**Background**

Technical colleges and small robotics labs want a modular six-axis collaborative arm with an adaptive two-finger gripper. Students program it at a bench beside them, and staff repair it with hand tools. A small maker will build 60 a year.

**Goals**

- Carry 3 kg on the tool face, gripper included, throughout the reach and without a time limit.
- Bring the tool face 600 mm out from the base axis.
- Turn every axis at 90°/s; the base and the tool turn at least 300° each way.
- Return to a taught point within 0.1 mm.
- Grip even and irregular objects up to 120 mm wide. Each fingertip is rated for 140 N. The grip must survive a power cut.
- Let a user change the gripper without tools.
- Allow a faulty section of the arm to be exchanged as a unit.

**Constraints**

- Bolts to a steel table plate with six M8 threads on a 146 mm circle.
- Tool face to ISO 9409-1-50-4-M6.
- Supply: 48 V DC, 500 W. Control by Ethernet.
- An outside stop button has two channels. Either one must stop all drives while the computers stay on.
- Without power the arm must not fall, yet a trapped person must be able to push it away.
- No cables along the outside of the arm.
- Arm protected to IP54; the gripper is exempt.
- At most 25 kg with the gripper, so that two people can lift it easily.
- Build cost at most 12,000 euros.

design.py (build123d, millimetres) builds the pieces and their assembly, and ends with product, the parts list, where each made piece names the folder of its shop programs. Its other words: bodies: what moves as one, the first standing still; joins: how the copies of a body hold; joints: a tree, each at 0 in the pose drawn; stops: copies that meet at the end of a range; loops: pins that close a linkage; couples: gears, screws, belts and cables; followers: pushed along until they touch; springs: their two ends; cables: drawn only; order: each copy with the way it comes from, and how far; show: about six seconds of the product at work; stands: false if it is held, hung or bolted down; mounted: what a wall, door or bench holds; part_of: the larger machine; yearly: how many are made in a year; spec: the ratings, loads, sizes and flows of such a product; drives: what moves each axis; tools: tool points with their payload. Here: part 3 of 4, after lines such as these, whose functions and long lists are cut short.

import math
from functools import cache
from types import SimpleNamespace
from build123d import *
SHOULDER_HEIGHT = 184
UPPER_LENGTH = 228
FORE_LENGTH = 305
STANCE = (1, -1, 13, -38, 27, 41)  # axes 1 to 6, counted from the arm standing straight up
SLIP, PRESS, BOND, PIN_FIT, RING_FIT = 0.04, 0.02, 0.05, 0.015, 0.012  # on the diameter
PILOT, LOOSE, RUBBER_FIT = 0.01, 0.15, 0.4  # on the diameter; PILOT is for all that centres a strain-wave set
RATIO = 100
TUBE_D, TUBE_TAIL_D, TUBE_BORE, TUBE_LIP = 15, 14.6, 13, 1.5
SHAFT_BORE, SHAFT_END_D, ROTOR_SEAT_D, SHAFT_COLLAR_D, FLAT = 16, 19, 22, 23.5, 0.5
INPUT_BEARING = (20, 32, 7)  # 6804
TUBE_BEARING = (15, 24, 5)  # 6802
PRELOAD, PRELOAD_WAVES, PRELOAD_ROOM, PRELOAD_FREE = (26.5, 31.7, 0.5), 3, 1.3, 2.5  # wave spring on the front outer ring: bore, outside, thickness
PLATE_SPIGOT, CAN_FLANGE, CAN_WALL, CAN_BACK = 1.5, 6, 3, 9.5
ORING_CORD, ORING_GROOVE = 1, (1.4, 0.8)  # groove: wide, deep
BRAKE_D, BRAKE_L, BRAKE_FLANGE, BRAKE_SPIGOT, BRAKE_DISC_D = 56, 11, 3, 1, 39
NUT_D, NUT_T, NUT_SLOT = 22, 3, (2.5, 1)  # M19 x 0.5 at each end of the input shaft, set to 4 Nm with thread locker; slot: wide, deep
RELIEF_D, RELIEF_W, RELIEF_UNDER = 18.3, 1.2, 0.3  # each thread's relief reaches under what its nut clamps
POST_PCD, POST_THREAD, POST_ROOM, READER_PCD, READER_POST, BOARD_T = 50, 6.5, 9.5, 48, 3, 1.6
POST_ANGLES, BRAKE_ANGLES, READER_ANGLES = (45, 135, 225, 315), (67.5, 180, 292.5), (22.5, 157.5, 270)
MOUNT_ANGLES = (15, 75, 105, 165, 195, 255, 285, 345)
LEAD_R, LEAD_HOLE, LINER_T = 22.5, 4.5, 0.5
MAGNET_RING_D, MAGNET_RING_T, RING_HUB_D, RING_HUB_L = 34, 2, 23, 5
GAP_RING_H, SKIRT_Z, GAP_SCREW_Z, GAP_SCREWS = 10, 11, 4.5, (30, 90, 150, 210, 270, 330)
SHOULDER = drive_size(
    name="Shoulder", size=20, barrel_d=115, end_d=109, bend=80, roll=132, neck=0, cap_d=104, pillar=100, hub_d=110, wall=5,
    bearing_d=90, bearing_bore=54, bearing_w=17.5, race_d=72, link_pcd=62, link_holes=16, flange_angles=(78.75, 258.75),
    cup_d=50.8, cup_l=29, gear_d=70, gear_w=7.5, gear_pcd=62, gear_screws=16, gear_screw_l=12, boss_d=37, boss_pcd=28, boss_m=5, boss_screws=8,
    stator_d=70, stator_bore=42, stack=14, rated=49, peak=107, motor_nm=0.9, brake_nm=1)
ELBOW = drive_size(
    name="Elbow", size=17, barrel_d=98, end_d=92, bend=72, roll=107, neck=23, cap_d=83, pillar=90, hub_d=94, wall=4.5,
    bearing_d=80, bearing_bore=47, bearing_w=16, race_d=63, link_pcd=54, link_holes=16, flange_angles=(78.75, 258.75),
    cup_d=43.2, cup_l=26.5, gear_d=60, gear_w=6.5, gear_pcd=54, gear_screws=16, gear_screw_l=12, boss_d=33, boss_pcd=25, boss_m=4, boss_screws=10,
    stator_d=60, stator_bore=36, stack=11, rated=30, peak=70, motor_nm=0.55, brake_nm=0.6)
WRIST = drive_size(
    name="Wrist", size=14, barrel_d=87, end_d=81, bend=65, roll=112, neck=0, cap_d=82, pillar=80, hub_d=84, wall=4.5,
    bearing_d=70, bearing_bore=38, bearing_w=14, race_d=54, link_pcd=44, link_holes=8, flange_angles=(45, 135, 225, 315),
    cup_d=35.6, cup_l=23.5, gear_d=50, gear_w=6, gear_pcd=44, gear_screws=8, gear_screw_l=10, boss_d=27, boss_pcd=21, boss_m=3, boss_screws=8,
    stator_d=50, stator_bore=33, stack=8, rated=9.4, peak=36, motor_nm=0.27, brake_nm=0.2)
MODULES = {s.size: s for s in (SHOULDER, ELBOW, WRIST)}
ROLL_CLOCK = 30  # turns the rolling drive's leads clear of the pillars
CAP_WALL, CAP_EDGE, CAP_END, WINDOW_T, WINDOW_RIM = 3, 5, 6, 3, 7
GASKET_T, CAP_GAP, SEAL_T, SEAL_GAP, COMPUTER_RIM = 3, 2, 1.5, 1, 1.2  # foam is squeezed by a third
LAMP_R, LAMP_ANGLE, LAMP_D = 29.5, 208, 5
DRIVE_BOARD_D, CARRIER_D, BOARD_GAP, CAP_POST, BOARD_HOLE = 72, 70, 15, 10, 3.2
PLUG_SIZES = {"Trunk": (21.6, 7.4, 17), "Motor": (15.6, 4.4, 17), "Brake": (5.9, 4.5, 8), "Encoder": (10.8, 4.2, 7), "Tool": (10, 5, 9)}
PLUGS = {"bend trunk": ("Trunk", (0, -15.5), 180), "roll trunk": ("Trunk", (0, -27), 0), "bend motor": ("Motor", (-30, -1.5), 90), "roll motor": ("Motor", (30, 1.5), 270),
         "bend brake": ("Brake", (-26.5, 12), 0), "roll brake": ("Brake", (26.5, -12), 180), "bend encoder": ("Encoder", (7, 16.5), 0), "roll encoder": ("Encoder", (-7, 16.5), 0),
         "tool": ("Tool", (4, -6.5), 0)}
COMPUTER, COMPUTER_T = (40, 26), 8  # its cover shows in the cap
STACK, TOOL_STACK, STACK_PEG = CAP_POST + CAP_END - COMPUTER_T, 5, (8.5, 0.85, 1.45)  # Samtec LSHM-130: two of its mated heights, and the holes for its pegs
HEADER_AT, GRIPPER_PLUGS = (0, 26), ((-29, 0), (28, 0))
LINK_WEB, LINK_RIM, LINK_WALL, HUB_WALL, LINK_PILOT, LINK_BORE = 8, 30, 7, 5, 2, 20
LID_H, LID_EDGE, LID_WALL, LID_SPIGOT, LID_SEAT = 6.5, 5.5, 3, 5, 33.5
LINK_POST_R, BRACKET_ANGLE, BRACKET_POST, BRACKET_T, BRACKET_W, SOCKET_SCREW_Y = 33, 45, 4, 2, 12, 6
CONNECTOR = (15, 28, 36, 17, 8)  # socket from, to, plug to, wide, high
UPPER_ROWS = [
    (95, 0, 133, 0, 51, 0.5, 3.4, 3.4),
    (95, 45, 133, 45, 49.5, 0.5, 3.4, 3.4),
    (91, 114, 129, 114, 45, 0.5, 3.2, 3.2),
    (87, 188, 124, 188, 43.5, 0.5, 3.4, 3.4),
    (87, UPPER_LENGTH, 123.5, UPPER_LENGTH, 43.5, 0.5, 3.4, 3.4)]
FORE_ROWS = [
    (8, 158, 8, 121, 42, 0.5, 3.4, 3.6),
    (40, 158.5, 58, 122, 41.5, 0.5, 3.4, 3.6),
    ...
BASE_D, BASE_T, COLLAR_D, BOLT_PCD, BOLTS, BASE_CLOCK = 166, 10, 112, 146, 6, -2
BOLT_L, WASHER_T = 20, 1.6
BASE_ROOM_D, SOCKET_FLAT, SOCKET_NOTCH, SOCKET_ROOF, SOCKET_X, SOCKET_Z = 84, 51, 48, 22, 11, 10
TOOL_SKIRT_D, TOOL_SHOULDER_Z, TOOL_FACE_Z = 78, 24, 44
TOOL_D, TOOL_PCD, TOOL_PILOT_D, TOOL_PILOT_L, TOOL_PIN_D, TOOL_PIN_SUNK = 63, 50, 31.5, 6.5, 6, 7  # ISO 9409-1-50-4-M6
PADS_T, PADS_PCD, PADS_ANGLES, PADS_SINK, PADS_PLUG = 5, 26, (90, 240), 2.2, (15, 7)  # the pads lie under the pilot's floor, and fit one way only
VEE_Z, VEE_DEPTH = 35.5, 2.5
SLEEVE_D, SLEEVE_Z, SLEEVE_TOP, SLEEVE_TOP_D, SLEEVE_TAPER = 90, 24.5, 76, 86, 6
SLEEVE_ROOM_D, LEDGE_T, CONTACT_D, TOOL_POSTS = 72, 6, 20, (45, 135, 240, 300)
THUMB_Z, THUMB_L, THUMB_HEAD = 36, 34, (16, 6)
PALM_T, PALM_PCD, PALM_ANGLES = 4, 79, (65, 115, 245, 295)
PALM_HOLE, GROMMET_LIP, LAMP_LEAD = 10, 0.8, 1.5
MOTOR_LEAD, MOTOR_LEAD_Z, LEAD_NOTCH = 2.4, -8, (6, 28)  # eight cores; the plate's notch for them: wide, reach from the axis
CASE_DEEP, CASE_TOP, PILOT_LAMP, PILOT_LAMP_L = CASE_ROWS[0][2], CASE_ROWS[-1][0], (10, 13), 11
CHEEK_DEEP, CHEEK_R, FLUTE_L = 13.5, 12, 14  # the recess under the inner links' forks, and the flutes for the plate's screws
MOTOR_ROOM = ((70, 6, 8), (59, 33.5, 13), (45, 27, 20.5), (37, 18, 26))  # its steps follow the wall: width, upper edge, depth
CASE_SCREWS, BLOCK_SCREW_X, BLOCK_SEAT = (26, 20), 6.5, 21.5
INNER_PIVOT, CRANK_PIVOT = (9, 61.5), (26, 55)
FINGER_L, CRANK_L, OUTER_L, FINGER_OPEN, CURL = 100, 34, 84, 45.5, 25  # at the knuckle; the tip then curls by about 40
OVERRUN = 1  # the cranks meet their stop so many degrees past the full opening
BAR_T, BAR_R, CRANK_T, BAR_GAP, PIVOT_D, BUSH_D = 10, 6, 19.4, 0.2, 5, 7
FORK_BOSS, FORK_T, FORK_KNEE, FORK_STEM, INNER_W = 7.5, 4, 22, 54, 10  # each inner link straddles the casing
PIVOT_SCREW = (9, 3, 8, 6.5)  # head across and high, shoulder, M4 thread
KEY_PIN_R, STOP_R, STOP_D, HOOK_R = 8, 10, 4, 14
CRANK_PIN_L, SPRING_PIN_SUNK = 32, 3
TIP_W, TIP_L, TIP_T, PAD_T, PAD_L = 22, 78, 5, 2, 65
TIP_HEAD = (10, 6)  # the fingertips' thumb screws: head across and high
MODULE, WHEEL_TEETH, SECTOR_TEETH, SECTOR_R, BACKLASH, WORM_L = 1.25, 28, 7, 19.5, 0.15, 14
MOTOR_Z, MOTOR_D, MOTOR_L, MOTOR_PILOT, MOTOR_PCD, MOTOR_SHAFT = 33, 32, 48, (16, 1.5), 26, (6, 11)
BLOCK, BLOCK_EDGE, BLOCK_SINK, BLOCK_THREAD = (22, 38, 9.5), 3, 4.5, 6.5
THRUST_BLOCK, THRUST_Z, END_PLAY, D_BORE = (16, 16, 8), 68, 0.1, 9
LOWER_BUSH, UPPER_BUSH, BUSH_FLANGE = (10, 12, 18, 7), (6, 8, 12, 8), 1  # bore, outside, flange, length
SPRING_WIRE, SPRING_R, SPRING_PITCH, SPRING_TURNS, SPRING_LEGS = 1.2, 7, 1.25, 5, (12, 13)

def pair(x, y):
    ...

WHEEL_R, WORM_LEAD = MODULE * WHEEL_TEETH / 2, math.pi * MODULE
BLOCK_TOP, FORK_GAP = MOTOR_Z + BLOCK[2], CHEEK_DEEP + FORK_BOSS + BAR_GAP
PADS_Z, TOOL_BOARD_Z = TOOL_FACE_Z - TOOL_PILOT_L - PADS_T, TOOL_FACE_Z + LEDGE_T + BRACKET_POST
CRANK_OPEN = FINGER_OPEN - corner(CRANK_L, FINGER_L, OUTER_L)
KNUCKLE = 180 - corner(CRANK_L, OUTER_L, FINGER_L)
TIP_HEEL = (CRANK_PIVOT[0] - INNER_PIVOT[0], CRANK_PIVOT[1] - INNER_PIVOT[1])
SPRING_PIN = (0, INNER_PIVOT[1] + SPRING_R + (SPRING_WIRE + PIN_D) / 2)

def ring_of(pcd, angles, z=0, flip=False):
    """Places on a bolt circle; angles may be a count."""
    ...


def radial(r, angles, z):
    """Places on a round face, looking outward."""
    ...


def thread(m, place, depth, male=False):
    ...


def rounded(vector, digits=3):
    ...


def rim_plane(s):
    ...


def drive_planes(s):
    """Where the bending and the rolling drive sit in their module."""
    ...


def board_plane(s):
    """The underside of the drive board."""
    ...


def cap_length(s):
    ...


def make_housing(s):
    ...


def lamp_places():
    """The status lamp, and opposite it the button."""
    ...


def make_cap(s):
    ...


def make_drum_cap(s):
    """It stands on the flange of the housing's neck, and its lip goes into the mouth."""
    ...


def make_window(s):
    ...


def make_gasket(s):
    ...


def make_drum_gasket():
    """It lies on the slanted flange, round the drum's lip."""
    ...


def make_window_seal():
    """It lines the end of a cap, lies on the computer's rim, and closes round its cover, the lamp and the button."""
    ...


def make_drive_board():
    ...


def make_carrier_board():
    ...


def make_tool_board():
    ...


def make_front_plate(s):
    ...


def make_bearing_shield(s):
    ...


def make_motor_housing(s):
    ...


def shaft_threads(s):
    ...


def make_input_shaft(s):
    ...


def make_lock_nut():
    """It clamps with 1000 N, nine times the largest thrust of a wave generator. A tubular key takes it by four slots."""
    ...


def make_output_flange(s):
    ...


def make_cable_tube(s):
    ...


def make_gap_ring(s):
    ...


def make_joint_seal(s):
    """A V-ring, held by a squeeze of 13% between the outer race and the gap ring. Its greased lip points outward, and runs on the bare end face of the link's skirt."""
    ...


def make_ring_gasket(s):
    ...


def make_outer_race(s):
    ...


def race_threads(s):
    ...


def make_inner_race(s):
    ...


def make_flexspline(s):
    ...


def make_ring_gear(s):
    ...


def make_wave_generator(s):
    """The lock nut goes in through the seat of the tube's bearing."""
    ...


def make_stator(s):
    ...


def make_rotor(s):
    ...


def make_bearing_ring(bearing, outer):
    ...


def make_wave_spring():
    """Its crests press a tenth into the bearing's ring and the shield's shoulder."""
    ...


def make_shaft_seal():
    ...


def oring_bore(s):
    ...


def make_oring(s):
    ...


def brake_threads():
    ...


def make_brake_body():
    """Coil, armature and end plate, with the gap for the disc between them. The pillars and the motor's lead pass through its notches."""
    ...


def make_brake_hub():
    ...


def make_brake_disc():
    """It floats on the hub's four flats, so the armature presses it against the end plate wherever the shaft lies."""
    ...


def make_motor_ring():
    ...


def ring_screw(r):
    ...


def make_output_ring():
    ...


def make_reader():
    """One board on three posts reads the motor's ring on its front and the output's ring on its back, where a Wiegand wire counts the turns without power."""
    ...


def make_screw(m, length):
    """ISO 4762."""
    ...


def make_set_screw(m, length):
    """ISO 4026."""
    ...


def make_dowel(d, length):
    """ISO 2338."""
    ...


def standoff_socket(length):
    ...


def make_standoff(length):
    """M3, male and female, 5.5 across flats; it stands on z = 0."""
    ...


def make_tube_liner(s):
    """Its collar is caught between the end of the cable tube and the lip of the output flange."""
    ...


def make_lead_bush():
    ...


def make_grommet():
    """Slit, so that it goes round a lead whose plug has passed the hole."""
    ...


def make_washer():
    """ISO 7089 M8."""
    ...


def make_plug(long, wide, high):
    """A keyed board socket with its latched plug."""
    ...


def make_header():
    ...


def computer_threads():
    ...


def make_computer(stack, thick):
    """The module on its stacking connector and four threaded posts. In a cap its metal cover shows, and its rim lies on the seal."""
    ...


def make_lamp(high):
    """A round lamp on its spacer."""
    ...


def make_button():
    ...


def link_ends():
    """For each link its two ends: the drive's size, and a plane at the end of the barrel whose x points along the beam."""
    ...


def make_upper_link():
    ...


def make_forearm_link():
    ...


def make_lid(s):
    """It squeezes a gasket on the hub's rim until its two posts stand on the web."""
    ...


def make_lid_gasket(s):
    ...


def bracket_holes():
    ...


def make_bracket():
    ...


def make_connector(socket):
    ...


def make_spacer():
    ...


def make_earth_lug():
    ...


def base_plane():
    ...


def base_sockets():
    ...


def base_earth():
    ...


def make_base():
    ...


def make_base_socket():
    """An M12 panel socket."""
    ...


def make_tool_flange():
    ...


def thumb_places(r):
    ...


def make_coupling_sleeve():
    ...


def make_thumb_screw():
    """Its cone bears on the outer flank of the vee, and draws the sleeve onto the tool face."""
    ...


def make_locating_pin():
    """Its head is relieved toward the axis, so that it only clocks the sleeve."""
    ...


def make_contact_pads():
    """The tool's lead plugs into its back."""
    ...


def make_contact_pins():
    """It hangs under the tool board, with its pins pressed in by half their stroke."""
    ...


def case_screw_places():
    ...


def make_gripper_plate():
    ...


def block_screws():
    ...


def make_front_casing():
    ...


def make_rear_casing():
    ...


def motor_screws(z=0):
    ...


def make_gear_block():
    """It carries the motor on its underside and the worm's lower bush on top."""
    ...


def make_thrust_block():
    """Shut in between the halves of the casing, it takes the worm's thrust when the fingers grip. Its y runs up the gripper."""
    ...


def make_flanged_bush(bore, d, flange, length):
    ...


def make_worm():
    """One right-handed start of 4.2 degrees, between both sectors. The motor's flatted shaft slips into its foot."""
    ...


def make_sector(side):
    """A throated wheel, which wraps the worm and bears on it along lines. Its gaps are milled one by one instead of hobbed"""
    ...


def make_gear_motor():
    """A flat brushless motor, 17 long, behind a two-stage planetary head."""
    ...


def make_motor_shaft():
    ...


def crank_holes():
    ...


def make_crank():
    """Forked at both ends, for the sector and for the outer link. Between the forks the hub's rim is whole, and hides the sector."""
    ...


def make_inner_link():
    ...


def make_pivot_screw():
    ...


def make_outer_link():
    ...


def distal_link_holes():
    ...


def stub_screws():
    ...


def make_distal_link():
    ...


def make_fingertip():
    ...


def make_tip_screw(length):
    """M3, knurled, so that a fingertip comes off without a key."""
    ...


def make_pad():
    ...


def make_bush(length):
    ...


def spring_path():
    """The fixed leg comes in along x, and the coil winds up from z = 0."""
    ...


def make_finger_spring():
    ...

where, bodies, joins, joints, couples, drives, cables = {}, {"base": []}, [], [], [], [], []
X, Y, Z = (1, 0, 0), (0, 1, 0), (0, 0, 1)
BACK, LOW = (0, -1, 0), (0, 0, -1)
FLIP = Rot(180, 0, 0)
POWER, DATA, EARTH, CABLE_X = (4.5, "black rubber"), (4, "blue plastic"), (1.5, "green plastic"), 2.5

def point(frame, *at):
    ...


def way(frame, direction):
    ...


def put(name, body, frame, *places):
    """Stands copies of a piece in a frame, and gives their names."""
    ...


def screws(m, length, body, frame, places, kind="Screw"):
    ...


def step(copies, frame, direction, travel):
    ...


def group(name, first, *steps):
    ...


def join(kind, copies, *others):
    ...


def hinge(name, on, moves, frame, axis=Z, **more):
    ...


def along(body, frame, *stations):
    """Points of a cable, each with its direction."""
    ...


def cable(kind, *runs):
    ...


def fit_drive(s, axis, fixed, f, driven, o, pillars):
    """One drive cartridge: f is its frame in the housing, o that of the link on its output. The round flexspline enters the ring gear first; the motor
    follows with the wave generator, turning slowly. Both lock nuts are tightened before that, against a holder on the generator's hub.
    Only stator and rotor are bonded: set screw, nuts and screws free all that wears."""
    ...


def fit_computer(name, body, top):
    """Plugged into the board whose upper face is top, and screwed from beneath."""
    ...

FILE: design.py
def fit_boards(s, body, m):
    """Drive board, computer, cap and window on the pillars of the bending drive."""
    b = m * board_plane(s).location
    c = b * Pos(0, 0, BOARD_T + BOARD_GAP)
    top, face = c * Pos(0, 0, BOARD_T), m * Plane.XZ.offset(cap_length(s) - WINDOW_T).location
    board, carrier, header = put("Drive board", body, b), put("Carrier board", body, c), put("Board header", body, b, Pos(*HEADER_AT, BOARD_T))
    plugs = [name for kind, at, turn in PLUGS.values() for name in put(f"{kind} plug", body, b, Pos(*at) * Rot(0, 0, turn) * FLIP)]
    lamp, button = (put(name, body, top, Pos(*at) * Rot(0, 0, LAMP_ANGLE)) for name, at in zip(("Status lamp", "Button"), lamp_places()))
    cap, window = put(f"{s.name} cap", body, m), put(f"{s.name} window", body, face)
    join("solder", plugs + header, board)  # only each connector's board half is soldered, and the other half plugs into it
    join("solder", lamp + button, carrier)
    gasket, seal = put(f"{s.name} gasket", body, m * rim_plane(s).location), put("Window seal", body, top, Pos(0, 0, CAP_POST - SEAL_T))
    join("glue", window + seal, cap)
    join("glue", gasket, [f"{s.name} housing-1"])
    return [group(f"{s.name} drive board", board, step(plugs, b, LOW, 10), step(header, b, Z, 10)),
            group(f"{s.name} computer", carrier, step(lamp + button, b, Z, 10), *fit_computer("Computer", body, top)),
            group(f"{s.name} lined cap", cap, step(seal, b, LOW, 120))], [
        step(gasket, b, Z, 90), step([f"@{s.name} drive board"], b, Z, 30),
        step(put(f"Standoff {BOARD_GAP}", body, b, *ring_of(POST_PCD, POST_ANGLES, BOARD_T)), b, Z, 25), step([f"@{s.name} computer"], b, Z, 10),
        step(put(f"Standoff {CAP_POST}", body, top, *ring_of(POST_PCD, POST_ANGLES)), b, Z, 25), step([f"@{s.name} lined cap"], b, Z, 120),
        step(screws(3, 8, body, face, ring_of(POST_PCD, POST_ANGLES), "Sealing screw"), b, Z, 15), step(window, b, Z, 10)]


def plug_end(s, use, x=0.0):
    """Where a lead enters its plug under the drive board, in the module's frame."""
    kind, at, _ = PLUGS[use]
    return board_plane(s).from_local_coords((at[0] + x, at[1], -PLUG_SIZES[kind][2]))


def wire_drive(s, body, m, use):
    """Motor, brake and encoder leads of one drive to their plugs; those of the rolling drive climb outside the pillars."""
    f, half = m * drive_planes(s)[use == "roll"].location, board_plane(s).origin.Y / 2
    climb = lambda x, y, z: along(body, m, ((x, y, z), (0, -0.6, 1))) * (use == "roll")
    plug = lambda name: along(body, m, (tuple(plug_end(s, f"{use} {name}")), BACK))
    cable((3, "orange plastic"), along(body, f, ((LEAD_R, 0, s.floor_z + 0.5), LOW), ((LEAD_R, 0, s.reader_z), LOW)), climb(26, half, -12), plug("motor"))
    cable((1.5, "red plastic"), along(body, f, ((LEAD_R + 2, -6, s.back_z - BRAKE_L), LOW), ((LEAD_R + 2, -6, s.reader_z), LOW)), climb(24, half - 8, -20), plug("brake"))
    cable((2.5, "grey plastic"), along(body, f, ((0, LEAD_R + 1, s.reader_z - 4), LOW)), climb(-24, half + 8, -10), plug("encoder"))


def fit_module(s, body, m, bend, roll):
    """A housing with its two drives; bend and roll each give the axis, and the body and frame on its output."""
    housing, aside, steps = put(f"{s.name} housing", body, m), [], []
    for use, plane, (axis, driven, o) in zip(("bend", "roll"), drive_planes(s), (bend, roll)):
        f = m * plane.location
        aside += fit_drive(s, axis, body, f, driven, o, use == "bend")
        wire_drive(s, body, m, use)
        ring = f * Rot(0, 0, (180 + ROLL_CLOCK) * (use == "roll"))  # its mark meets the link's while the arm stands straight up
        steps += [step([f"@{axis} drive"], f, Z, 85 + (s.pillar if use == "bend" else 0)),
                  step(screws(3, 45, body, f, ring_of(s.mount_pcd, MOUNT_ANGLES, s.head_z)), f, Z, 65),
                  step(put(f"Ring gasket {s.size}", body, ring), f, Z, 30), step(put(f"Gap ring {s.size}", body, ring), f, Z, 30),
                  *[step(put("Set screw M4x5", body, ring, p), ring * p, Z, 15) for p in radial(s.bearing_d / 2 + 5, GAP_SCREWS, GAP_SCREW_Z)],
                  step(put(f"Joint seal {s.size}", body, ring), f, Z, 30)]
    boards, closing = fit_boards(s, body, m)
    return [*aside, *boards, group(f"{s.name} module", housing, *steps, *closing)]


def trunk(s, body, m, use, x, plug=None):
    """A trunk from its plug on the drive board to the inner mouth of a cable tube. The bow between them is the slack for the axis' twist."""
    start, mouth = plug_end(s, plug or f"{use} trunk", x), s.roll + s.tail_z
    if use == "bend":
        return along(body, m, (tuple(start), Y), ((x, s.bend + s.tail_z, 0), Y))
    r = max(15, mouth + PLUGS["roll trunk"][1][1])
    return along(body, m, (tuple(start), Y), ((x, -r, r - mouth), Y), ((x, 0, -mouth), LOW))


def connector_z(s):
    return s.out_z + LINK_WEB + BRACKET_POST + BRACKET_T + CONNECTOR[4] / 2


def into_hub(s, body, e, y):
    """From the outer mouth of a cable tube round to the socket in the hub."""
    return along(body, e, ((0, y, connector_z(s) - CONNECTOR[0]), Z), ((CONNECTOR[0], y, connector_z(s)), X))


def output_screws(s, body, e):
    return step(screws(3, 20, body, e, ring_of(s.link_pcd, s.link_angles, s.out_z + LINK_WEB)), e, Z, 50)


def close_hub(s, link, body, e):
    """Connector on its bracket, earth lead, gasket and lid."""
    web, holes = e * Pos(0, 0, s.out_z + LINK_WEB), bracket_holes()[0]
    top, name = web * Pos(0, 0, BRACKET_POST + BRACKET_T), f"connector {len(where.get('Connector bracket', [])) + 1}"
    bracket, socket, plug = put("Connector bracket", body, web, Pos(0, 0, BRACKET_POST)), put("Link socket", body, top), put("Link plug", body, top)
    gasket = put(f"Lid gasket {s.size}", body, e, Pos(0, 0, s.out_z + LINK_RIM))
    clamps = screws(2, 10, body, top, [Pos(*at, CONNECTOR[4]) for at in bracket_holes()[1]])
    join("glue", gasket, [link])
    cable(EARTH, along(body, top, ((holes[0][0], CONNECTOR[3] / 2, 1.5), Y), ((holes[0][0], holes[0][1] - 9, 1.5), Y)))
    return [group(name, bracket, step(socket + plug, e, Z, 10), step(clamps, e, Z, 15)), step(put("Spacer", body, web, *[Pos(*h) for h in holes]), e, Z, 30), step([f"@{name}"], e, Z, 30),
            step(put("Earth lug", body, top, Pos(*holes[0])), e, Z, 25), step(screws(3, 12, body, top, [Pos(*holes[0], 0.5), Pos(*holes[1])]), e, Z, 35),
            step(gasket, e, Z, 10), step(put(f"Lid {s.size}", body, e, Pos(0, 0, s.out_z + LINK_RIM + CAP_GAP)), e, Z, 25),
            step(screws(3, 30, body, e, ring_of(2 * LINK_POST_R, (90, -90), s.out_z + LID_SEAT), "Sealing screw"), e, Z, 40)]


def fit_finger(side, g):
    """Crank, outer link, fingertip and inner link close a loop. The spring presses the inner link inward, which holds the knuckle on its stop
    and the pads parallel, until work that meets the finger below the middle of its pad holds the inner link back and curls the tip."""
    crank, outer, tip, inner = (f"{side} {name}" for name in ("crank", "outer link", "fingertip", "inner link"))
    f = g * Plane.XZ.location
    c = f * Pos(*CRANK_PIVOT) * Rot(0, 0, CRANK_OPEN)
    k = c * Pos(CRANK_L, 0) * Rot(0, 0, KNUCKLE)
    i = f * Pos(*INNER_PIVOT) * Rot(0, 0, FINGER_OPEN)
    t = i * Pos(FINGER_L, 0) * Rot(0, 0, -FINGER_OPEN)
    cheek, coil = FORK_GAP + FORK_T, f * Pos(*INNER_PIVOT, -CHEEK_DEEP - SPRING_WIRE / 2 - SLIP) * FLIP
    sector, hub = put(f"{side.title()} sector", crank, f, Pos(*CRANK_PIVOT)), put("Bush 20", crank, c)
    lever = put("Crank", crank, c, Pos(0, 0, -CRANK_T / 2))
    key, stop, knuckle = (put(f"Dowel {round(d)}x18", crank, c, Pos(x, y, -9)) for x, y, d in crank_holes()[1:])
    link, eyes = put("Outer link", outer, k, Pos(0, 0, -BAR_T / 2)), put("Bush 10", outer, k, Pos(), Pos(OUTER_L, 0))
    strut, eye = put("Inner link", inner, i, Rot(-90, 0, 0) * Pos(0, 0, -INNER_W / 2)), put("Bush 10", inner, i, Pos(FINGER_L, 0))
    roots = [put("Bush 4", inner, i, Pos(0, 0, z * (cheek - FORK_T / 2))) for z in (1, -1)]
    hook, spring = put("Dowel 3x6", inner, i, Pos(HOOK_R, 0, -cheek)), put("Finger spring", "tool", coil)
    pivots = [f * Pos(*INNER_PIVOT) * turn * Pos(0, 0, cheek + BAR_GAP) for turn in (Pos(), FLIP)]
    d, face = t * Pos(0, 0, -TIP_W / 2), t * Pos(PAD_T - INNER_PIVOT[0], TIP_L - PAD_L / 2) * Rot(0, -90, 0)
    finger, pins = put("Distal link", tip, d), put(f"Dowel 5x{TIP_W}", tip, d, *[Pos(x, y) for x, y, _ in distal_link_holes()])
    plate, pad = put("Fingertip", tip, face, Pos(0, 0, -TIP_T)), put("Pad", tip, face)
    join("press", hub + key, sector, lever)
    join("press", stop + knuckle, lever)
    for kind, copies, seat in (("press", eyes, link), ("press", roots[0] + roots[1] + eye + hook, strut), ("press", pins, finger), ("glue", pad, plate)):
        join(kind, copies, seat)
    hinge(crank, "tool", crank, c)
    hinge(f"{side} knuckle", crank, outer, k, LOW, range=[0, CURL], after={"grip": WHEEL_TEETH * 28})  # the tip curls fully once the crank has run on past the stopped inner link
    hinge(tip, outer, tip, t * Pos(*TIP_HEEL))
    hinge(inner, "tool", inner, i)
    stops.extend({"joint": f"{side} knuckle", "at": at, "between": link + stop} for at in (0, CURL))
    followers.append({"joint": f"{side} knuckle", "between": link + stop, "toward": -1})
    loops.append({"between": [inner, tip], "at": rounded(t.position), "axis": way(t, Z)})
    springs.append({"copy": spring[0], "from": ["tool", point(coil, *spring_path() @ 0)], "to": [inner, point(coil, *spring_path() @ 1)]})
    return sector, lever, [
        group(outer, link, step(eyes, f, Z, 15)), group(inner, strut, step(roots[0] + eye, f, Z, 15), step(roots[1] + hook, f, LOW, 15)),
        group(tip, finger, step(plate, face, Z, 10), step(screws(3, 10, tip, d, stub_screws(), "Thumb screw"), f, X, 30), step(pad, face, Z, 10)),
        group(crank, lever, step(sector, c, (-1, 0, 0), 20), step([f"@{outer}"], k, X, 30), step(hub + key + stop + knuckle, f, Z, 22))], [
        step(spring, f, LOW, 15), step([f"@{inner}"], i, X, 40), *[step(put("Pivot screw", "tool", p), p, Z, 20) for p in pivots],
        step([f"@{tip}"], f, Y, 25), step(pins, f, Z, 25)]

def fit_gripper(g):
    """With both cranks on their open stops the one worm is screwed up between the sectors, so the fingers are timed by their teeth alone."""
    back, motor, middle = g * Rot(0, 0, 180), g * Pos(0, 0, MOTOR_Z), g * Pos(0, 0, CRANK_PIVOT[1])
    front, rear = g * Plane.XZ.location, back * Plane.XZ.location
    block, case, spindle, worm = put("Gear block", "tool", motor), put("Gear motor", "tool", motor), put("Gear motor shaft", "worm", motor), put("Worm", "worm", middle)
    thrust = put("Thrust block", "tool", front, Pos(0, THRUST_Z + THRUST_BLOCK[2] / 2, -THRUST_BLOCK[1] / 2))
    lower, upper = put("Lower worm bush", "tool", g, Pos(0, 0, BLOCK_TOP)), put("Upper worm bush", "tool", g, Pos(0, 0, THRUST_Z) * FLIP)
    cover, shell = put("Front casing", "tool", front), put("Rear casing", "tool", rear)
    pins = put(f"Dowel 5x{CRANK_PIN_L}", "tool", front, *[Pos(*at, -CRANK_PIN_L / 2) for at in pair(*CRANK_PIVOT)])
    front_pin, rear_pin = (put("Dowel 3x8", "tool", f, Pos(*SPRING_PIN, CHEEK_DEEP - SPRING_PIN_SUNK)) for f in (front, rear))
    plate, grommet = put("Gripper plate", "tool", g), put("Lamp grommet", "tool", g, Pos(*GRIPPER_PLUGS[1], -PALM_T - 2))
    lamp = put("Gripper lamp", "tool", front, Pos(*PILOT_LAMP, MOTOR_ROOM[-1][2] - 1))
    (right_sector, right_crank, right_aside, right_steps), (left_sector, _, left_aside, left_steps) = fit_finger("right", g), fit_finger("left", back)
    for kind, copies, seat in (("press", lower, block), ("press", upper, thrust), ("press", pins + rear_pin, shell), ("press", front_pin, cover), ("glue", lamp, cover), ("press", grommet, plate)):
        join(kind, copies, seat)
    hinge("grip", "tool", "worm", middle, range=[-WHEEL_TEETH * OVERRUN, WHEEL_TEETH * (90 - FINGER_OPEN)])
    stops.append({"joint": "grip", "at": -WHEEL_TEETH * OVERRUN, "between": right_crank + cover})
    couples.extend({"follows": f"{side} crank", "drive": "grip", "ratio": 1 / WHEEL_TEETH, "between": sector + worm} for side, sector in (("right", right_sector), ("left", left_sector)))
    # The controller sets the current for 10 Nm at each sector: 100 N at the pads when shut, 140 N when wide. That takes 1.9 Nm at a friction of 0.08 in the mesh, and 2.9 Nm at 0.17.
    # The teeth then bear 570 N, about 400 MPa on the flanks and 90 MPa at the roots. With its thrust bush the worm locks itself down to a friction of 0.05, and keeps the grip.
    # Two thumb screws take a fingertip off, and free what is gripped when there is no power.
    drives.append({"joint": "grip", "by": case + spindle, "rated": 1, "peak": 3, "speed": 950, "brake": False})
    held = lambda f: screws(3, 8, "tool", f, [Pos(*at, BLOCK_SEAT) for at in block_screws()])
    return [
        *right_aside, *left_aside, group("cover", cover, step(lamp, front, LOW, 15), step(front_pin, front, Z, 15)), group("thrust block", thrust, step(upper, g, LOW, 10)),
        group("gearing", block, step(lower, g, Z, 10), step(case + spindle, g, LOW, 15), step(screws(3, 10, "tool", motor, motor_screws(BLOCK[2] - BLOCK_SINK)), g, Z, 20)),
        group("gripper", shell, step(rear_pin, rear, Z, 15), step(pins, front, Z, 20), step(["@right crank"], front, Z, 35), step(["@left crank"], front, Z, 35),
              step(["@thrust block"], front, Z, 20), {**step(worm, g, LOW, 80), "lead": round(WORM_LEAD, 4), "at": rounded(middle.position)}, step(["@gearing"], g, LOW, 50),
              step(held(rear), rear, Z, 20), step(["@cover"], front, Z, 20), step(held(front), front, Z, 20), step(plate, g, LOW, 20), step(grommet, g, LOW, 10),
              step(screws(3, 12, "tool", g, [Pos(*at, -PALM_T - 2) * FLIP for at in case_screw_places()]), g, LOW, 15), *right_steps, *left_steps)]


def fit_tool(e):
    """The tool flange stays on the arm; sleeve, tool board and gripper come off by hand."""
    ledge, b, g = e * Pos(0, 0, TOOL_FACE_Z + LEDGE_T), e * Pos(0, 0, TOOL_BOARD_Z), e * Pos(0, 0, SLEEVE_TOP + PALM_T)
    top, ((motor_x, _), (lamp_x, _)) = b * Pos(0, 0, BOARD_T), GRIPPER_PLUGS
    flange, coupling, board = put("Tool flange", "tool", e), put("Coupling sleeve", "tool", e), put("Tool board", "tool", b)
    pin = put("Locating pin", "tool", e, Pos(0, TOOL_PCD / 2, TOOL_FACE_Z))
    pads, pins = put("Contact pads", "tool", e, Pos(0, 0, PADS_Z)), put("Contact pins", "tool", b)
    plugs = [put(name, "tool", top, Pos(*at) * Rot(0, 0, 90))[0] for name, at in zip(("Tool plug", "Lamp plug"), GRIPPER_PLUGS)]
    join("press", pin, coupling)
    join("solder", pins, board)
    join("solder", plugs, board)  # they plug into soldered sockets
    cable((MOTOR_LEAD, "orange plastic"), along("tool", g, ((-MOTOR_D / 2, 0, MOTOR_LEAD_Z), (-1, 0, 0))), along("tool", top, ((motor_x, 0, PLUG_SIZES["Tool"][2]), LOW)))
    for side, colour in ((1, "red plastic"), (-1, "black plastic")):  # the lamp's twin lead
        cable((LAMP_LEAD / 2, colour), along("tool", top, ((lamp_x, side, PLUG_SIZES["Brake"][2]), Z)),
              along("tool", g, ((lamp_x, side * LAMP_LEAD / 4, 1), Z), ((20, -8, 10 + side), (-1, -1.2, 0.5)), ((PILOT_LAMP[0], 1 - MOTOR_ROOM[-1][2], PILOT_LAMP[1] + side), BACK)))
    return [*fit_gripper(g), group("tool board", board, step(pins, e, LOW, 10), step(plugs, e, Z, 10), *fit_computer("Tool computer", "tool", top)),
            group("hand", coupling, step(pin, e, LOW, 30), step(put("Spacer", "tool", ledge, *ring_of(POST_PCD, TOOL_POSTS)), e, Z, 35),
                  step(["@tool board"], e, Z, 45), step(screws(3, 10, "tool", top, ring_of(POST_PCD, TOOL_POSTS)), e, Z, 35), step(["@gripper"], e, Z, 20),
                  step(screws(3, 10, "tool", g, ring_of(PALM_PCD, PALM_ANGLES)), e, Z, 15)),
            step(flange, e, Z, 20), output_screws(WRIST, "tool", e), step(pads, e, Z, 20),
            step(screws(2, 6, "tool", e, ring_of(PADS_PCD, PADS_ANGLES, PADS_Z + PADS_T - PADS_SINK)), e, Z, 20), step(["@hand"], e, Z, 30),
            *[step(put("Thumb screw", "tool", e, p), e * p, Z, 20) for p in thumb_places(THUMB_R)]]


stops, followers, loops, springs = [], [], [], []
THUMB_R = THUMB_L + (TOOL_D - SLIP) / 2 - VEE_DEPTH + THUMB_Z - VEE_Z + 0.4
table = Pos(0, 0, BOLT_L - BASE_T - WASHER_T)  # the base bolts reach this far into the table
foot = table * Rot(0, 0, BASE_CLOCK)
shoulder = table * Pos(0, 0, SHOULDER_HEIGHT) * Rot(0, 0, STANCE[0])
upper = shoulder * Rot(0, -STANCE[1], 0)
elbow = upper * Pos(0, 0, UPPER_LENGTH) * Rot(0, -STANCE[2], 0)
fore = elbow * Rot(0, 0, STANCE[3])
wrist = fore * Pos(0, 0, FORE_LENGTH) * Rot(0, -STANCE[4], 0)
tool = wrist * Rot(0, 0, STANCE[5]) * Pos(0, 0, WRIST.roll)
elbow, wrist = elbow * Rot(0, 180, 0), wrist * Rot(0, 180, 0)
hubs = [foot * base_plane().location, *[upper * plane.location for _, plane in link_ends()["upper"]], *[fore * plane.location for _, plane in link_ends()["fore"]], tool]
AXES = ("base turn", "shoulder", "elbow", "forearm roll", "wrist bend", "tool roll")
CHAIN = ("base", "shoulder module", "upper link", "elbow module", "forearm", "wrist module", "tool")
# Every module turns 360 degrees each way. The controller also stops the bending axes short of a collision, at limits that depend on the pose:
# about 135 degrees from upright at the shoulder, 150 at the elbow and 145 at the wrist. Only the modules' ranges are listed
for k, (frame, axis) in enumerate(((shoulder, Z), (upper, BACK), (elbow, BACK), (fore, Z), (wrist, BACK), (tool, Z))):
    hinge(AXES[k], CHAIN[k], CHAIN[k + 1], frame, axis, range=[-360 - STANCE[k], 360 - STANCE[k]])

order = [
    *fit_module(SHOULDER, CHAIN[1], shoulder, (AXES[1], CHAIN[2], hubs[1]), (AXES[0], CHAIN[0], hubs[0])),
    *fit_module(ELBOW, CHAIN[3], elbow, (AXES[2], CHAIN[2], hubs[2]), (AXES[3], CHAIN[4], hubs[3])),
    *fit_module(WRIST, CHAIN[5], wrist, (AXES[4], CHAIN[4], hubs[4]), (AXES[5], CHAIN[6], hubs[5])),
    group("foot", put("Base", "base", foot), step(put("Power socket", "base", foot, base_sockets()[0]) + put("Network socket", "base", foot, base_sockets()[1]), foot, Y, 40),
          step(put("Earth lug", "base", foot, base_earth()), foot, LOW, 25), step(screws(3, 6, "base", foot, [base_earth() * Pos(0, 0, 0.5)]), foot, LOW, 30),
          step(["@Shoulder module"], foot, Z, 30), output_screws(SHOULDER, "base", hubs[0])),
    {"put": ["@foot"]},
    *[{"put": put(name, "base", foot * p, Pos(0, 0, z)), "path": [[0, 0, 30], way(foot, (p.position.X, p.position.Y, 0))]}
      for p in ring_of(BOLT_PCD, BOLTS, BASE_T) for name, z in (("Washer", 0), ("Base bolt", WASHER_T))],
    step(put("Upper link", CHAIN[2], upper), hubs[1], Z, 30), output_screws(SHOULDER, CHAIN[2], hubs[1]), *close_hub(SHOULDER, "Upper link-1", CHAIN[2], hubs[1]),
    step(["@Elbow module"], hubs[2], LOW, 30), output_screws(ELBOW, CHAIN[2], hubs[2]), *close_hub(ELBOW, "Upper link-1", CHAIN[2], hubs[2]),
    step(put("Forearm link", CHAIN[4], fore), hubs[3], Z, 30), output_screws(ELBOW, CHAIN[4], hubs[3]), *close_hub(ELBOW, "Forearm link-1", CHAIN[4], hubs[3]),
    step(["@Wrist module"], hubs[4], LOW, 30), output_screws(WRIST, CHAIN[4], hubs[4]), *close_hub(WRIST, "Forearm link-1", CHAIN[4], hubs[4]),
    *fit_tool(tool)]

cable(EARTH, along("base", foot * base_earth(), ((0, -9, 1.5), BACK)), along("base", foot, ((SOCKET_X + 2.5, SOCKET_FLAT - 10, SOCKET_Z + 2.5), Y)))
for kind, x in ((POWER, CABLE_X), (DATA, -CABLE_X)):
    outlet = math.copysign(SOCKET_X, x)
    cable(kind, trunk(SHOULDER, CHAIN[1], shoulder, "roll", x),
          along("base", foot, ((x, 0, SOCKET_Z + 15), LOW), ((x, 15, SOCKET_Z), Y), ((outlet, SOCKET_FLAT - 10, SOCKET_Z), Y)))
    for s, body, m, use, link, e, y in ((SHOULDER, CHAIN[1], shoulder, "bend", CHAIN[2], hubs[1], x), (ELBOW, CHAIN[3], elbow, "bend", CHAIN[2], hubs[2], x),
                                        (ELBOW, CHAIN[3], elbow, "roll", CHAIN[4], hubs[3], x), (WRIST, CHAIN[5], wrist, "bend", CHAIN[4], hubs[4], x)):
        cable(kind, trunk(s, body, m, use, x), into_hub(s, link, e, y))
    leave = lambda s, body, e, y, heading: along(body, e, ((CONNECTOR[2], y, connector_z(s)), (heading, 0, 0)))
    middle = lambda a, b, row: ((x, (row[0] + row[2]) / 2, (row[1] + row[3]) / 2), (0, b[0] + b[2] - a[0] - a[2], b[1] + b[3] - a[1] - a[3]))
    cable(kind, leave(SHOULDER, CHAIN[2], hubs[1], x, 1), along(CHAIN[2], upper, middle(UPPER_ROWS[1], UPPER_ROWS[3], UPPER_ROWS[2])), leave(ELBOW, CHAIN[2], hubs[2], -x, -1))
    cable(kind, leave(ELBOW, CHAIN[4], hubs[3], -x, 1), along(CHAIN[4], fore, *[middle(FORE_ROWS[k - 1], FORE_ROWS[k + 1], FORE_ROWS[k]) for k in (2, 3, 4)]),
          leave(WRIST, CHAIN[4], hubs[4], -x, -1))
cable(DATA, trunk(WRIST, CHAIN[5], wrist, "roll", 0, "tool"), along("tool", tool, ((0, 0, PADS_Z - PADS_PLUG[1]), Z)))


def copies(name, piece):
    return [place * piece for place in where[name]]


if __name__ == "__main__":
    assembly = Compound(children=[
        *copies("Shoulder housing", make_housing(SHOULDER)),  # Shoulder housing
        *copies("Motor housing 20", make_motor_housing(SHOULDER)),  # Motor housing 20
        *copies("Stator 20", make_stator(SHOULDER)),  # Stator 20
        *copies("Front plate 20", make_front_plate(SHOULDER)),  # Front plate 20
        *copies("Bearing shield 20", make_bearing_shield(SHOULDER)),  # Bearing shield 20
        *copies("Input shaft 20", make_input_shaft(SHOULDER)),  # Input shaft 20
        *copies("Rotor 20", make_rotor(SHOULDER)),  # Rotor 20
        *copies("Wave generator 20", make_wave_generator(SHOULDER)),  # Wave generator 20
        *copies("Ring gear 20", make_ring_gear(SHOULDER)),  # Ring gear 20
        *copies("Outer race 20", make_outer_race(SHOULDER)),  # Outer race 20
        *copies("Inner race 20", make_inner_race(SHOULDER)),  # Inner race 20
        *copies("Output flange 20", make_output_flange(SHOULDER)),  # Output flange 20
        *copies("Cable tube 20", make_cable_tube(SHOULDER)),  # Cable tube 20
        *copies("Flexspline 20", make_flexspline(SHOULDER)),  # Flexspline 20
        *copies("Input bearing outer ring", make_bearing_ring(INPUT_BEARING, True)),  # Input bearing outer ring
        *copies("Input bearing inner ring", make_bearing_ring(INPUT_BEARING, False)),  # Input bearing inner ring
        *copies("Tube bearing outer ring", make_bearing_ring(TUBE_BEARING, True)),  # Tube bearing outer ring
        *copies("Tube bearing inner ring", make_bearing_ring(TUBE_BEARING, False)),  # Tube bearing inner ring
        *copies("Shaft seal", make_shaft_seal()),  # Shaft seal
        *copies("O-ring 20", make_oring(SHOULDER)),  # O-ring 20
        *copies("Tube liner 20", make_tube_liner(SHOULDER)),  # Tube liner 20
        *copies("Brake 20", make_brake_body()),  # Brake 20
        *copies("Brake hub 20", make_brake_hub()),  # Brake hub 20
        *copies("Brake disc 20", make_brake_disc()),  # Brake disc 20
        *copies("Lead bush", make_lead_bush()),  # Lead bush
        *copies("Motor encoder ring", make_motor_ring()),  # Motor encoder ring
        *copies("Lock nut", make_lock_nut()),  # Lock nut
        *copies("Wave spring", make_wave_spring()),  # Wave spring
        *copies("Encoder reader", make_reader()),  # Encoder reader
        *copies("Output encoder ring", make_output_ring()),  # Output encoder ring
        *copies("Gap ring 20", make_gap_ring(SHOULDER)),  # Gap ring 20
        *copies("Joint seal 20", make_joint_seal(SHOULDER)),  # Joint seal 20
        *copies("Ring gasket 20", make_ring_gasket(SHOULDER)),  # Ring gasket 20
        *copies("Drive board", make_drive_board()),  # Drive board
        *copies("Carrier board", make_carrier_board()),  # Carrier board
        *copies("Board header", make_header()),  # Board header
        *copies("Trunk plug", make_plug(*PLUG_SIZES["Trunk"])),  # Trunk plug
        *copies("Motor plug", make_plug(*PLUG_SIZES["Motor"])),  # Motor plug
        *copies("Brake plug", make_plug(*PLUG_SIZES["Brake"])),  # Brake plug
        *copies("Encoder plug", make_plug(*PLUG_SIZES["Encoder"])),  # Encoder plug
        *copies("Tool plug", make_plug(*PLUG_SIZES["Tool"])),  # Tool plug
        *copies("Status lamp", make_lamp(CAP_POST + CAP_END + 1)),  # Status lamp
        *copies("Button", make_button()),  # Button
        *copies("Computer", make_computer(STACK, COMPUTER_T)),  # Computer
        *copies("Shoulder cap", make_cap(SHOULDER)),  # Shoulder cap
        *copies("Shoulder window", make_window(SHOULDER)),  # Shoulder window
        *copies("Shoulder gasket", make_gasket(SHOULDER)),  # Shoulder gasket
        *copies("Window seal", make_window_seal()),  # Window seal
        *copies("Sealing screw M3x8", make_screw(3, 8)),  # Sealing screw M3x8
        *copies("Elbow housing", make_housing(ELBOW)),  # Elbow housing
        *copies("Motor housing 17", make_motor_housing(ELBOW)),  # Motor housing 17
        *copies("Stator 17", make_stator(ELBOW)),  # Stator 17
        *copies("Front plate 17", make_front_plate(ELBOW)),  # Front plate 17
        *copies("Bearing shield 17", make_bearing_shield(ELBOW)),  # Bearing shield 17
        *copies("Input shaft 17", make_input_shaft(ELBOW)),  # Input shaft 17
        *copies("Rotor 17", make_rotor(ELBOW)),  # Rotor 17
        *copies("Wave generator 17", make_wave_generator(ELBOW)),  # Wave generator 17
        *copies("Ring gear 17", make_ring_gear(ELBOW)),  # Ring gear 17
        *copies("Outer race 17", make_outer_race(ELBOW)),  # Outer race 17
        *copies("Inner race 17", make_inner_race(ELBOW)),  # Inner race 17
        *copies("Output flange 17", make_output_flange(ELBOW)),  # Output flange 17
        *copies("Cable tube 17", make_cable_tube(ELBOW)),  # Cable tube 17
        *copies("Flexspline 17", make_flexspline(ELBOW)),  # Flexspline 17
        *copies("O-ring 17", make_oring(ELBOW)),  # O-ring 17
        *copies("Tube liner 17", make_tube_liner(ELBOW)),  # Tube liner 17
        *copies("Brake 17", make_brake_body()),  # Brake 17
        *copies("Brake hub 17", make_brake_hub()),  # Brake hub 17
        *copies("Brake disc 17", make_brake_disc()),  # Brake disc 17
        *copies("Gap ring 17", make_gap_ring(ELBOW)),  # Gap ring 17
        *copies("Joint seal 17", make_joint_seal(ELBOW)),  # Joint seal 17
        *copies("Ring gasket 17", make_ring_gasket(ELBOW)),  # Ring gasket 17
        *copies("Elbow cap", make_drum_cap(ELBOW)),  # Elbow cap
        *copies("Elbow window", make_window(ELBOW)),  # Elbow window
        *copies("Elbow gasket", make_drum_gasket()),  # Elbow gasket
        *copies("Wrist housing", make_housing(WRIST)),  # Wrist housing
        *copies("Motor housing 14", make_motor_housing(WRIST)),  # Motor housing 14
        *copies("Stator 14", make_stator(WRIST)),  # Stator 14
        *copies("Front plate 14", make_front_plate(WRIST)),  # Front plate 14
        *copies("Bearing shield 14", make_bearing_shield(WRIST)),  # Bearing shield 14
        *copies("Input shaft 14", make_input_shaft(WRIST)),  # Input shaft 14
        *copies("Rotor 14", make_rotor(WRIST)),  # Rotor 14
        *copies("Wave generator 14", make_wave_generator(WRIST)),  # Wave generator 14
        *copies("Ring gear 14", make_ring_gear(WRIST)),  # Ring gear 14
        *copies("Outer race 14", make_outer_race(WRIST)),  # Outer race 14
        *copies("Inner race 14", make_inner_race(WRIST)),  # Inner race 14
        *copies("Output flange 14", make_output_flange(WRIST)),  # Output flange 14
        *copies("Cable tube 14", make_cable_tube(WRIST)),  # Cable tube 14
        *copies("Flexspline 14", make_flexspline(WRIST)),  # Flexspline 14
        *copies("O-ring 14", make_oring(WRIST)),  # O-ring 14
        *copies("Tube liner 14", make_tube_liner(WRIST)),  # Tube liner 14
        *copies("Brake 14", make_brake_body()),  # Brake 14
        *copies("Brake hub 14", make_brake_hub()),  # Brake hub 14
        *copies("Brake disc 14", make_brake_disc()),  # Brake disc 14
        *copies("Gap ring 14", make_gap_ring(WRIST)),  # Gap ring 14
        *copies("Joint seal 14", make_joint_seal(WRIST)),  # Joint seal 14
        *copies("Ring gasket 14", make_ring_gasket(WRIST)),  # Ring gasket 14
        *copies("Wrist cap", make_cap(WRIST)),  # Wrist cap
        *copies("Wrist window", make_window(WRIST)),  # Wrist window
        *copies("Wrist gasket", make_gasket(WRIST)),  # Wrist gasket
        *copies("Base", make_base()),  # Base
        *copies("Power socket", make_base_socket()),  # Power socket
        *copies("Network socket", make_base_socket()),  # Network socket
        *copies("Earth lug", make_earth_lug()),  # Earth lug
        *copies("Washer", make_washer()),  # Washer
        *copies("Base bolt", make_screw(8, BOLT_L)),  # Base bolt
        *copies("Upper link", make_upper_link()),  # Upper link
        *copies("Connector bracket", make_bracket()),  # Connector bracket
        *copies("Link socket", make_connector(True)),  # Link socket
        *copies("Link plug", make_connector(False)),  # Link plug
        *copies("Lid gasket 20", make_lid_gasket(SHOULDER)),  # Lid gasket 20
        *copies("Spacer", make_spacer()),  # Spacer
        *copies("Lid 20", make_lid(SHOULDER)),  # Lid 20
        *copies("Sealing screw M3x30", make_screw(3, 30)),  # Sealing screw M3x30
        *copies("Lid gasket 17", make_lid_gasket(ELBOW)),  # Lid gasket 17
        *copies("Lid 17", make_lid(ELBOW)),  # Lid 17
        *copies("Forearm link", make_forearm_link()),  # Forearm link
        *copies("Lid gasket 14", make_lid_gasket(WRIST)),  # Lid gasket 14
        *copies("Lid 14", make_lid(WRIST)),  # Lid 14
        *copies("Tool flange", make_tool_flange()),  # Tool flange
        *copies("Coupling sleeve", make_coupling_sleeve()),  # Coupling sleeve
        *copies("Locating pin", make_locating_pin()),  # Locating pin
        *copies("Contact pads", make_contact_pads()),  # Contact pads
        *copies("Contact pins", make_contact_pins()),  # Contact pins
        *copies("Tool board", make_tool_board()),  # Tool board
        *copies("Tool computer", make_computer(TOOL_STACK, 3)),  # Tool computer
        *copies("Lamp plug", make_plug(*PLUG_SIZES["Brake"])),  # Lamp plug
        *copies("Gear block", make_gear_block()),  # Gear block
        *copies("Thrust block", make_thrust_block()),  # Thrust block
        *copies("Lower worm bush", make_flanged_bush(*LOWER_BUSH)),  # Lower worm bush
        *copies("Upper worm bush", make_flanged_bush(*UPPER_BUSH)),  # Upper worm bush
        *copies("Worm", make_worm()),  # Worm
        *copies("Gear motor", make_gear_motor()),  # Gear motor
        *copies("Gear motor shaft", make_motor_shaft()),  # Gear motor shaft
        *copies("Front casing", make_front_casing()),  # Front casing
        *copies("Rear casing", make_rear_casing()),  # Rear casing
        *copies("Gripper plate", make_gripper_plate()),  # Gripper plate
        *copies("Lamp grommet", make_grommet()),  # Lamp grommet
        *copies("Gripper lamp", make_lamp(PILOT_LAMP_L)),  # Gripper lamp
        *copies("Right sector", make_sector(1)),  # Right sector
        *copies("Bush 20", make_bush(20)),  # Bush 20
        *copies("Crank", make_crank()),  # Crank
        *copies("Outer link", make_outer_link()),  # Outer link
        *copies("Bush 10", make_bush(10)),  # Bush 10
        *copies("Inner link", make_inner_link()),  # Inner link
        *copies("Bush 4", make_bush(FORK_T)),  # Bush 4
        *copies("Pivot screw", make_pivot_screw()),  # Pivot screw
        *copies("Finger spring", make_finger_spring()),  # Finger spring
        *copies("Distal link", make_distal_link()),  # Distal link
        *copies("Fingertip", make_fingertip()),  # Fingertip
        *copies("Pad", make_pad()),  # Pad
        *copies("Left sector", make_sector(-1)),  # Left sector
        *copies("Thumb screw", make_thumb_screw()),  # Thumb screw
        *copies("Thumb screw M3x10", make_tip_screw(10)),  # Thumb screw M3x10
        *copies("Dowel 3x18", make_dowel(3, 18)),  # Dowel 3x18
        *copies("Dowel 3x6", make_dowel(3, 6)),  # Dowel 3x6
        *copies("Dowel 3x8", make_dowel(3, 8)),  # Dowel 3x8
        *copies("Dowel 4x18", make_dowel(4, 18)),  # Dowel 4x18
        *copies("Dowel 5x18", make_dowel(5, 18)),  # Dowel 5x18
        *copies("Dowel 5x22", make_dowel(5, 22)),  # Dowel 5x22
        *copies("Dowel 5x32", make_dowel(5, 32)),  # Dowel 5x32
        *copies("Screw M2x10", make_screw(2, 10)),  # Screw M2x10
        *copies("Screw M2x6", make_screw(2, 6)),  # Screw M2x6
        *copies("Screw M3x10", make_screw(3, 10)),  # Screw M3x10
        *copies("Screw M3x12", make_screw(3, 12)),  # Screw M3x12
        *copies("Screw M3x20", make_screw(3, 20)),  # Screw M3x20
        *copies("Screw M3x35", make_screw(3, 35)),  # Screw M3x35
        *copies("Screw M3x45", make_screw(3, 45)),  # Screw M3x45
        *copies("Screw M3x6", make_screw(3, 6)),  # Screw M3x6
        *copies("Screw M3x8", make_screw(3, 8)),  # Screw M3x8
        *copies("Screw M4x12", make_screw(4, 12)),  # Screw M4x12
        *copies("Screw M5x12", make_screw(5, 12)),  # Screw M5x12
        *copies("Set screw M3x4", make_set_screw(3, 4)),  # Set screw M3x4
        *copies("Set screw M4x5", make_set_screw(4, 5)),  # Set screw M4x5
        *copies("Standoff 10", make_standoff(10)),  # Standoff 10
        *copies("Standoff 15", make_standoff(15)),  # Standoff 15
        *copies("Standoff 80", make_standoff(80)),  # Standoff 80
        *copies("Standoff 90", make_standoff(90)),  # Standoff 90
        *copies("Standoff 100", make_standoff(100)),  # Standoff 100
    ])

# ================================================================ product
ALU, HARD_ALU, CAST, STEEL = "aluminium 6061-T6", "aluminium 7075-T6", "aluminium A356", "alloy steel 42CrMo4"
BLACK, ANODISED = "#141414 paint", "black anodised"


def made(name, material, finish, **more):
    return {name: {"folder": name.lower().replace(" ", "_"), "material": material, "finish": finish, **more}}


def bought(name, what, finish=None, grams=None, **more):
    return {name: {"bought": what, **({"finish": finish} if finish else {}), **({"grams": grams} if grams else {}), **more}}


def module_pieces(s, grams):
    n = s.size
    reducer = f"strain wave reducer, hollow cup set, size {n}, {RATIO}:1, {s.rated} Nm"
    races = f"crossed roller bearing {s.bearing_bore} x {s.bearing_d} x {s.flange_z}, sealed, with mounting holes"
    motor = f"frameless brushless motor {s.stator_d} x {s.stack}, 48 V {round(s.motor_nm * 157)} W, {s.motor_nm} Nm, with Hall sensors"
    brake = f"spring-applied brake, hollow, with a floating disc, 48 V 6 W, {s.brake_nm} Nm"
    return {
        **made(f"{s.name} housing", CAST, "white paint"), **made(f"{s.name} cap", "PA12", "#26221f paint"), **made(f"{s.name} window", "acrylic", "#30322e plastic"),
        **made(f"{s.name} gasket", "foam", "black rubber"), **made(f"Lid {n}", "PA12", BLACK), **made(f"Lid gasket {n}", "foam", "black rubber"), **made(f"Gap ring {n}", ALU, "aluminium"),
        **made(f"Front plate {n}", ALU, "aluminium"), **made(f"Bearing shield {n}", ALU, "aluminium"), **made(f"Motor housing {n}", ALU, "aluminium"),
        **made(f"Input shaft {n}", STEEL, "steel", threads=[thread(SHAFT_END_D, p, NUT_T - RELIEF_W + RELIEF_UNDER, male=True) for p in shaft_threads(s)]),
        **made(f"Joint seal {n}", "rubber NBR", "black rubber"), **made(f"Ring gasket {n}", "foam", "black rubber"),
        **made(f"Output flange {n}", "steel C45", "blackened steel"), **made(f"Cable tube {n}", "stainless steel 304", "stainless steel"),
        **bought(f"Outer race {n}", races, "steel", grams[0]), **bought(f"Inner race {n}", races, "steel", grams[1], threads=[thread(3, p, 9) for p in race_threads(s)]),
        **bought(f"Ring gear {n}", reducer, "blackened steel", grams[2]), **bought(f"Flexspline {n}", reducer, "steel", grams[3]), **bought(f"Wave generator {n}", reducer, "steel", grams[4]),
        **bought(f"Tube liner {n}", f"flanged PTFE sleeve {TUBE_BORE - 2 * LOOSE:g} x {LINER_T}, cut to length", "white plastic", 3.5, material="PTFE"),
        **bought(f"Brake {n}", brake, "blackened steel", 120, threads=[thread(2, p, 6.5) for p in brake_threads()]),
        **bought(f"Brake hub {n}", brake, "steel", 12), **bought(f"Brake disc {n}", brake, "#6b5a45 plastic", 5),
        **bought(f"Stator {n}", motor, "copper", grams[5]), **bought(f"Rotor {n}", motor, "nickel", grams[6]), **bought(f"O-ring {n}", f"ORING {oring_bore(s)}x{ORING_CORD}")}


def standoff(length):
    return bought(f"Standoff {length}", f"hexagon standoff M3 x {length}, male and female, steel", "zinc steel", round(0.2 * length, 1),
                  threads=[thread(3, Pos(), 6, male=True), thread(3, Pos(0, 0, length), standoff_socket(length))])


LINK_CONNECTOR = "keyed hybrid connector, 48 V 15 A, earth, stop channels and Ethernet"
GEAR_MOTOR = "flat brushless motor 32 mm with Hall sensors and a 30:1 planetary head, 24 V 20 W, 1 Nm at 140 rpm, 3 Nm peak"
SYSTEM_ON_MODULE = "system-on-module with dual-core processor, logic and Ethernet switch, 3.3 V 1.8 W"
SMALL_PLUG = "JST PH header and plug, 2 ways, 100 V 2 A"
pieces = {
    **module_pieces(SHOULDER, (275, 215, 95, 36, 95, 330, 95)), **module_pieces(ELBOW, (215, 150, 62, 26, 63, 200, 48)), **module_pieces(WRIST, (150, 105, 40, 18, 39, 100, 16)),
    **made("Base", "mild steel S235", BLACK), **made("Upper link", CAST, BLACK), **made("Forearm link", CAST, BLACK), **made("Connector bracket", "galvanised steel DX51D", "zinc steel"),
    **made("Window seal", "foam", "black rubber"), **made("Drive board", "FR4", "green plastic"), **made("Carrier board", "FR4", "black plastic"), **made("Tool board", "FR4", "green plastic"),
    **made("Lock nut", "free-cutting steel 11SMnPb30", "blackened steel", threads=[thread(SHAFT_END_D, Pos(0, 0, NUT_T), NUT_T)]),
    **made("Tool flange", ALU, "aluminium"), **made("Coupling sleeve", ALU, ANODISED), **made("Gripper plate", ALU, ANODISED),
    **made("Front casing", ALU, ANODISED), **made("Rear casing", ALU, ANODISED), **made("Gear block", ALU, "aluminium"), **made("Thrust block", ALU, "aluminium"),
    **made("Worm", STEEL, "steel"), **made("Right sector", "phosphor bronze", "bronze"), **made("Left sector", "phosphor bronze", "bronze"),
    **made("Crank", HARD_ALU, ANODISED), **made("Outer link", HARD_ALU, ANODISED), **made("Inner link", HARD_ALU, ANODISED), **made("Distal link", ALU, ANODISED), **made("Fingertip", ALU, "aluminium"),
    **made("Pad", "silicone", "light grey rubber"), **made("Finger spring", "spring steel", "steel", flexible=True),
    **{name: {"bought": f"ISO4762 {name.split()[1]}", "finish": "blackened steel"} for name in where if name.startswith("Screw")},
    **{name: {"bought": f"ISO4026 {name.split()[2]}", "finish": "blackened steel"} for name in where if name.startswith("Set screw")},
    **{name: piece for length in (8, 30) for name, piece in bought(f"Sealing screw M3x{length}", f"socket cap screw M3 x {length} with an O-ring under its head", "blackened steel",
                                                                   round(0.4 + 0.05 * length, 1), threads=[thread(3, Pos(), length, male=True)]).items()},
    **{name: {"bought": f"ISO2338 {name.split()[1]}"} for name in where if name.startswith("Dowel")},
    **{name: piece for length in (CAP_POST, BOARD_GAP, *(s.pillar for s in MODULES.values())) for name, piece in standoff(length).items()},
    **{f"{name} bearing {ring} ring": {"bought": f"BEARING {number}"} for ring in ("outer", "inner") for name, number in (("Input", 6804), ("Tube", 6802))},  # all with rubber seals
    **bought("Base bolt", f"ISO4762 M8x{BOLT_L}", "stainless steel", hosted=True), **bought("Washer", "ISO7089 M8", "stainless steel"),
    **bought("Lead bush", f"silicone cable sleeve {LEAD_HOLE - 2 * LINER_T} x {CAN_BACK}", "white rubber", 0.1, material="silicone"),

    **bought("Lamp grommet", f"slit grommet for a {PALM_HOLE} hole and a {LAMP_LEAD} lead, EPDM", "black rubber", 1, material="rubber EPDM"),
    **bought("Shaft seal", "radial shaft seal 20 x 28 x 4, NBR", "black rubber", 2, material="rubber NBR"),
    **bought("Encoder reader", "dual absolute magnetic encoder reader, 3.3 V, 19 bit, with a Wiegand turn counter", "green plastic", 10),
    **bought("Motor encoder ring", "magnetic encoder ring 19 x 34, bore with a flat", "blackened steel", 8),
    **bought("Output encoder ring", f"magnetic encoder ring {TUBE_TAIL_D} x 34 on a hub", "blackened steel", 14, threads=[thread(3, ring_screw(RING_HUB_D / 2), (RING_HUB_D - TUBE_TAIL_D) / 2)]),
    **bought("Wave spring", f"wave washer for bearing preload, {PRELOAD[0]} x {PRELOAD[1]} x {PRELOAD[2]}, {PRELOAD_FREE} high when free, 80 N at {PRELOAD_ROOM}", "steel", 0.9, material="spring steel", flexible=True),
    **bought("Trunk plug", "Micro-Fit header and latched plug with a clip-on backshell, 12 ways, 8.5 A", "black plastic", 5), **bought("Motor plug", "Micro-Fit header and plug, 4 ways, 8.5 A", "black plastic", 3),
    **bought("Brake plug", SMALL_PLUG, "white plastic", 0.3), **bought("Lamp plug", SMALL_PLUG, "white plastic", 0.3), **bought("Tool plug", "Hirose DF11 header and plug, 8 ways, 250 V 2 A", "black plastic", 0.8),
    **bought("Encoder plug", "JST GH header and plug, 6 ways", "white plastic", 0.5), **bought("Board header", "stacking header and socket, 2 x 20 ways, pitch 1.27", "black plastic", 2.5),
    **bought("Status lamp", "LED 5 mm on a spacer, red, 20 mA", "#ff4050 plastic", 0.5), **bought("Gripper lamp", "LED 5 mm, blue, 20 mA", "#2848ff plastic", 0.4),
    **bought("Computer", f"{SYSTEM_ON_MODULE}, under a heat-spreading cover", "#b4b2a4 paint", 17, threads=[thread(2, p, TOOL_STACK) for p in computer_threads()]),
    **bought("Tool computer", SYSTEM_ON_MODULE, "green plastic", 9, threads=[thread(2, p, TOOL_STACK) for p in computer_threads()]),
    **bought("Button", "tactile switch 6 x 6 x 17", "light grey plastic", 0.6),
    **bought("Link socket", LINK_CONNECTOR, "black plastic", 5), **bought("Link plug", LINK_CONNECTOR, "black plastic", 4),
    **bought("Spacer", "round spacer 3.2 x 6 x 4, brass", "brass", 0.7), **bought("Earth lug", "ring terminal M3, 1.5 mm2", "tin", 0.4),
    **bought("Power socket", "M12 panel socket with an insert that unclips from behind, L-coded, 63 V 16 A, with earth", "nickel", 14, threads=[thread(12, Pos(), 10, male=True)]),
    **bought("Network socket", "M12 panel socket with an insert that unclips from behind, 12 ways, Ethernet and two stop channels", "nickel", 14, threads=[thread(12, Pos(), 10, male=True)]),
    **bought("Contact pads", "spring-pin connector, flanged pad half with a keyed plug on its back, 12 ways, 3 A", "black plastic", 9), **bought("Contact pins", "spring-pin connector, pin half for a board, 2 x 6 ways, pitch 2.54, 3 A", "black plastic", 7),
    **bought("Thumb screw", f"knurled thumb screw M6 x {THUMB_L} with cone point and nylon locking patch, class 10.9", "blackened steel", 16, threads=[thread(6, Pos(), THUMB_L - 2.6, male=True)]),
    **bought("Thumb screw M3x10", f"knurled thumb screw M3 x 10, head {TIP_HEAD[0]} x {TIP_HEAD[1]}, steel", "blackened steel", 4, threads=[thread(3, Pos(), 10, male=True)]),
    **bought("Locating pin", "dowel pin 6 m6 x 12 with a relieved head, hardened and ground", "steel", 2.3),
    **bought("Gear motor", GEAR_MOTOR, "steel", 215, threads=[thread(3, p, 6) for p in motor_screws()]), **bought("Gear motor shaft", GEAR_MOTOR, "steel", 4),
    **bought("Pivot screw", f"shoulder screw {PIVOT_D} x {PIVOT_SCREW[2]}, M4, low head", "stainless steel", 3.2, threads=[thread(4, Pos(0, 0, -PIVOT_SCREW[2]), PIVOT_SCREW[3], male=True)]),
    **bought("Lower worm bush", "flanged plain bush 10 x 12 x 7, steel lined with PTFE", "steel", 2.7), **bought("Upper worm bush", "flanged plain bush 6 x 8 x 8, steel lined with PTFE", "steel", 1.8),
    **bought("Bush 4", "plain bush 5 x 7 x 4, sintered bronze", "bronze", 0.5),
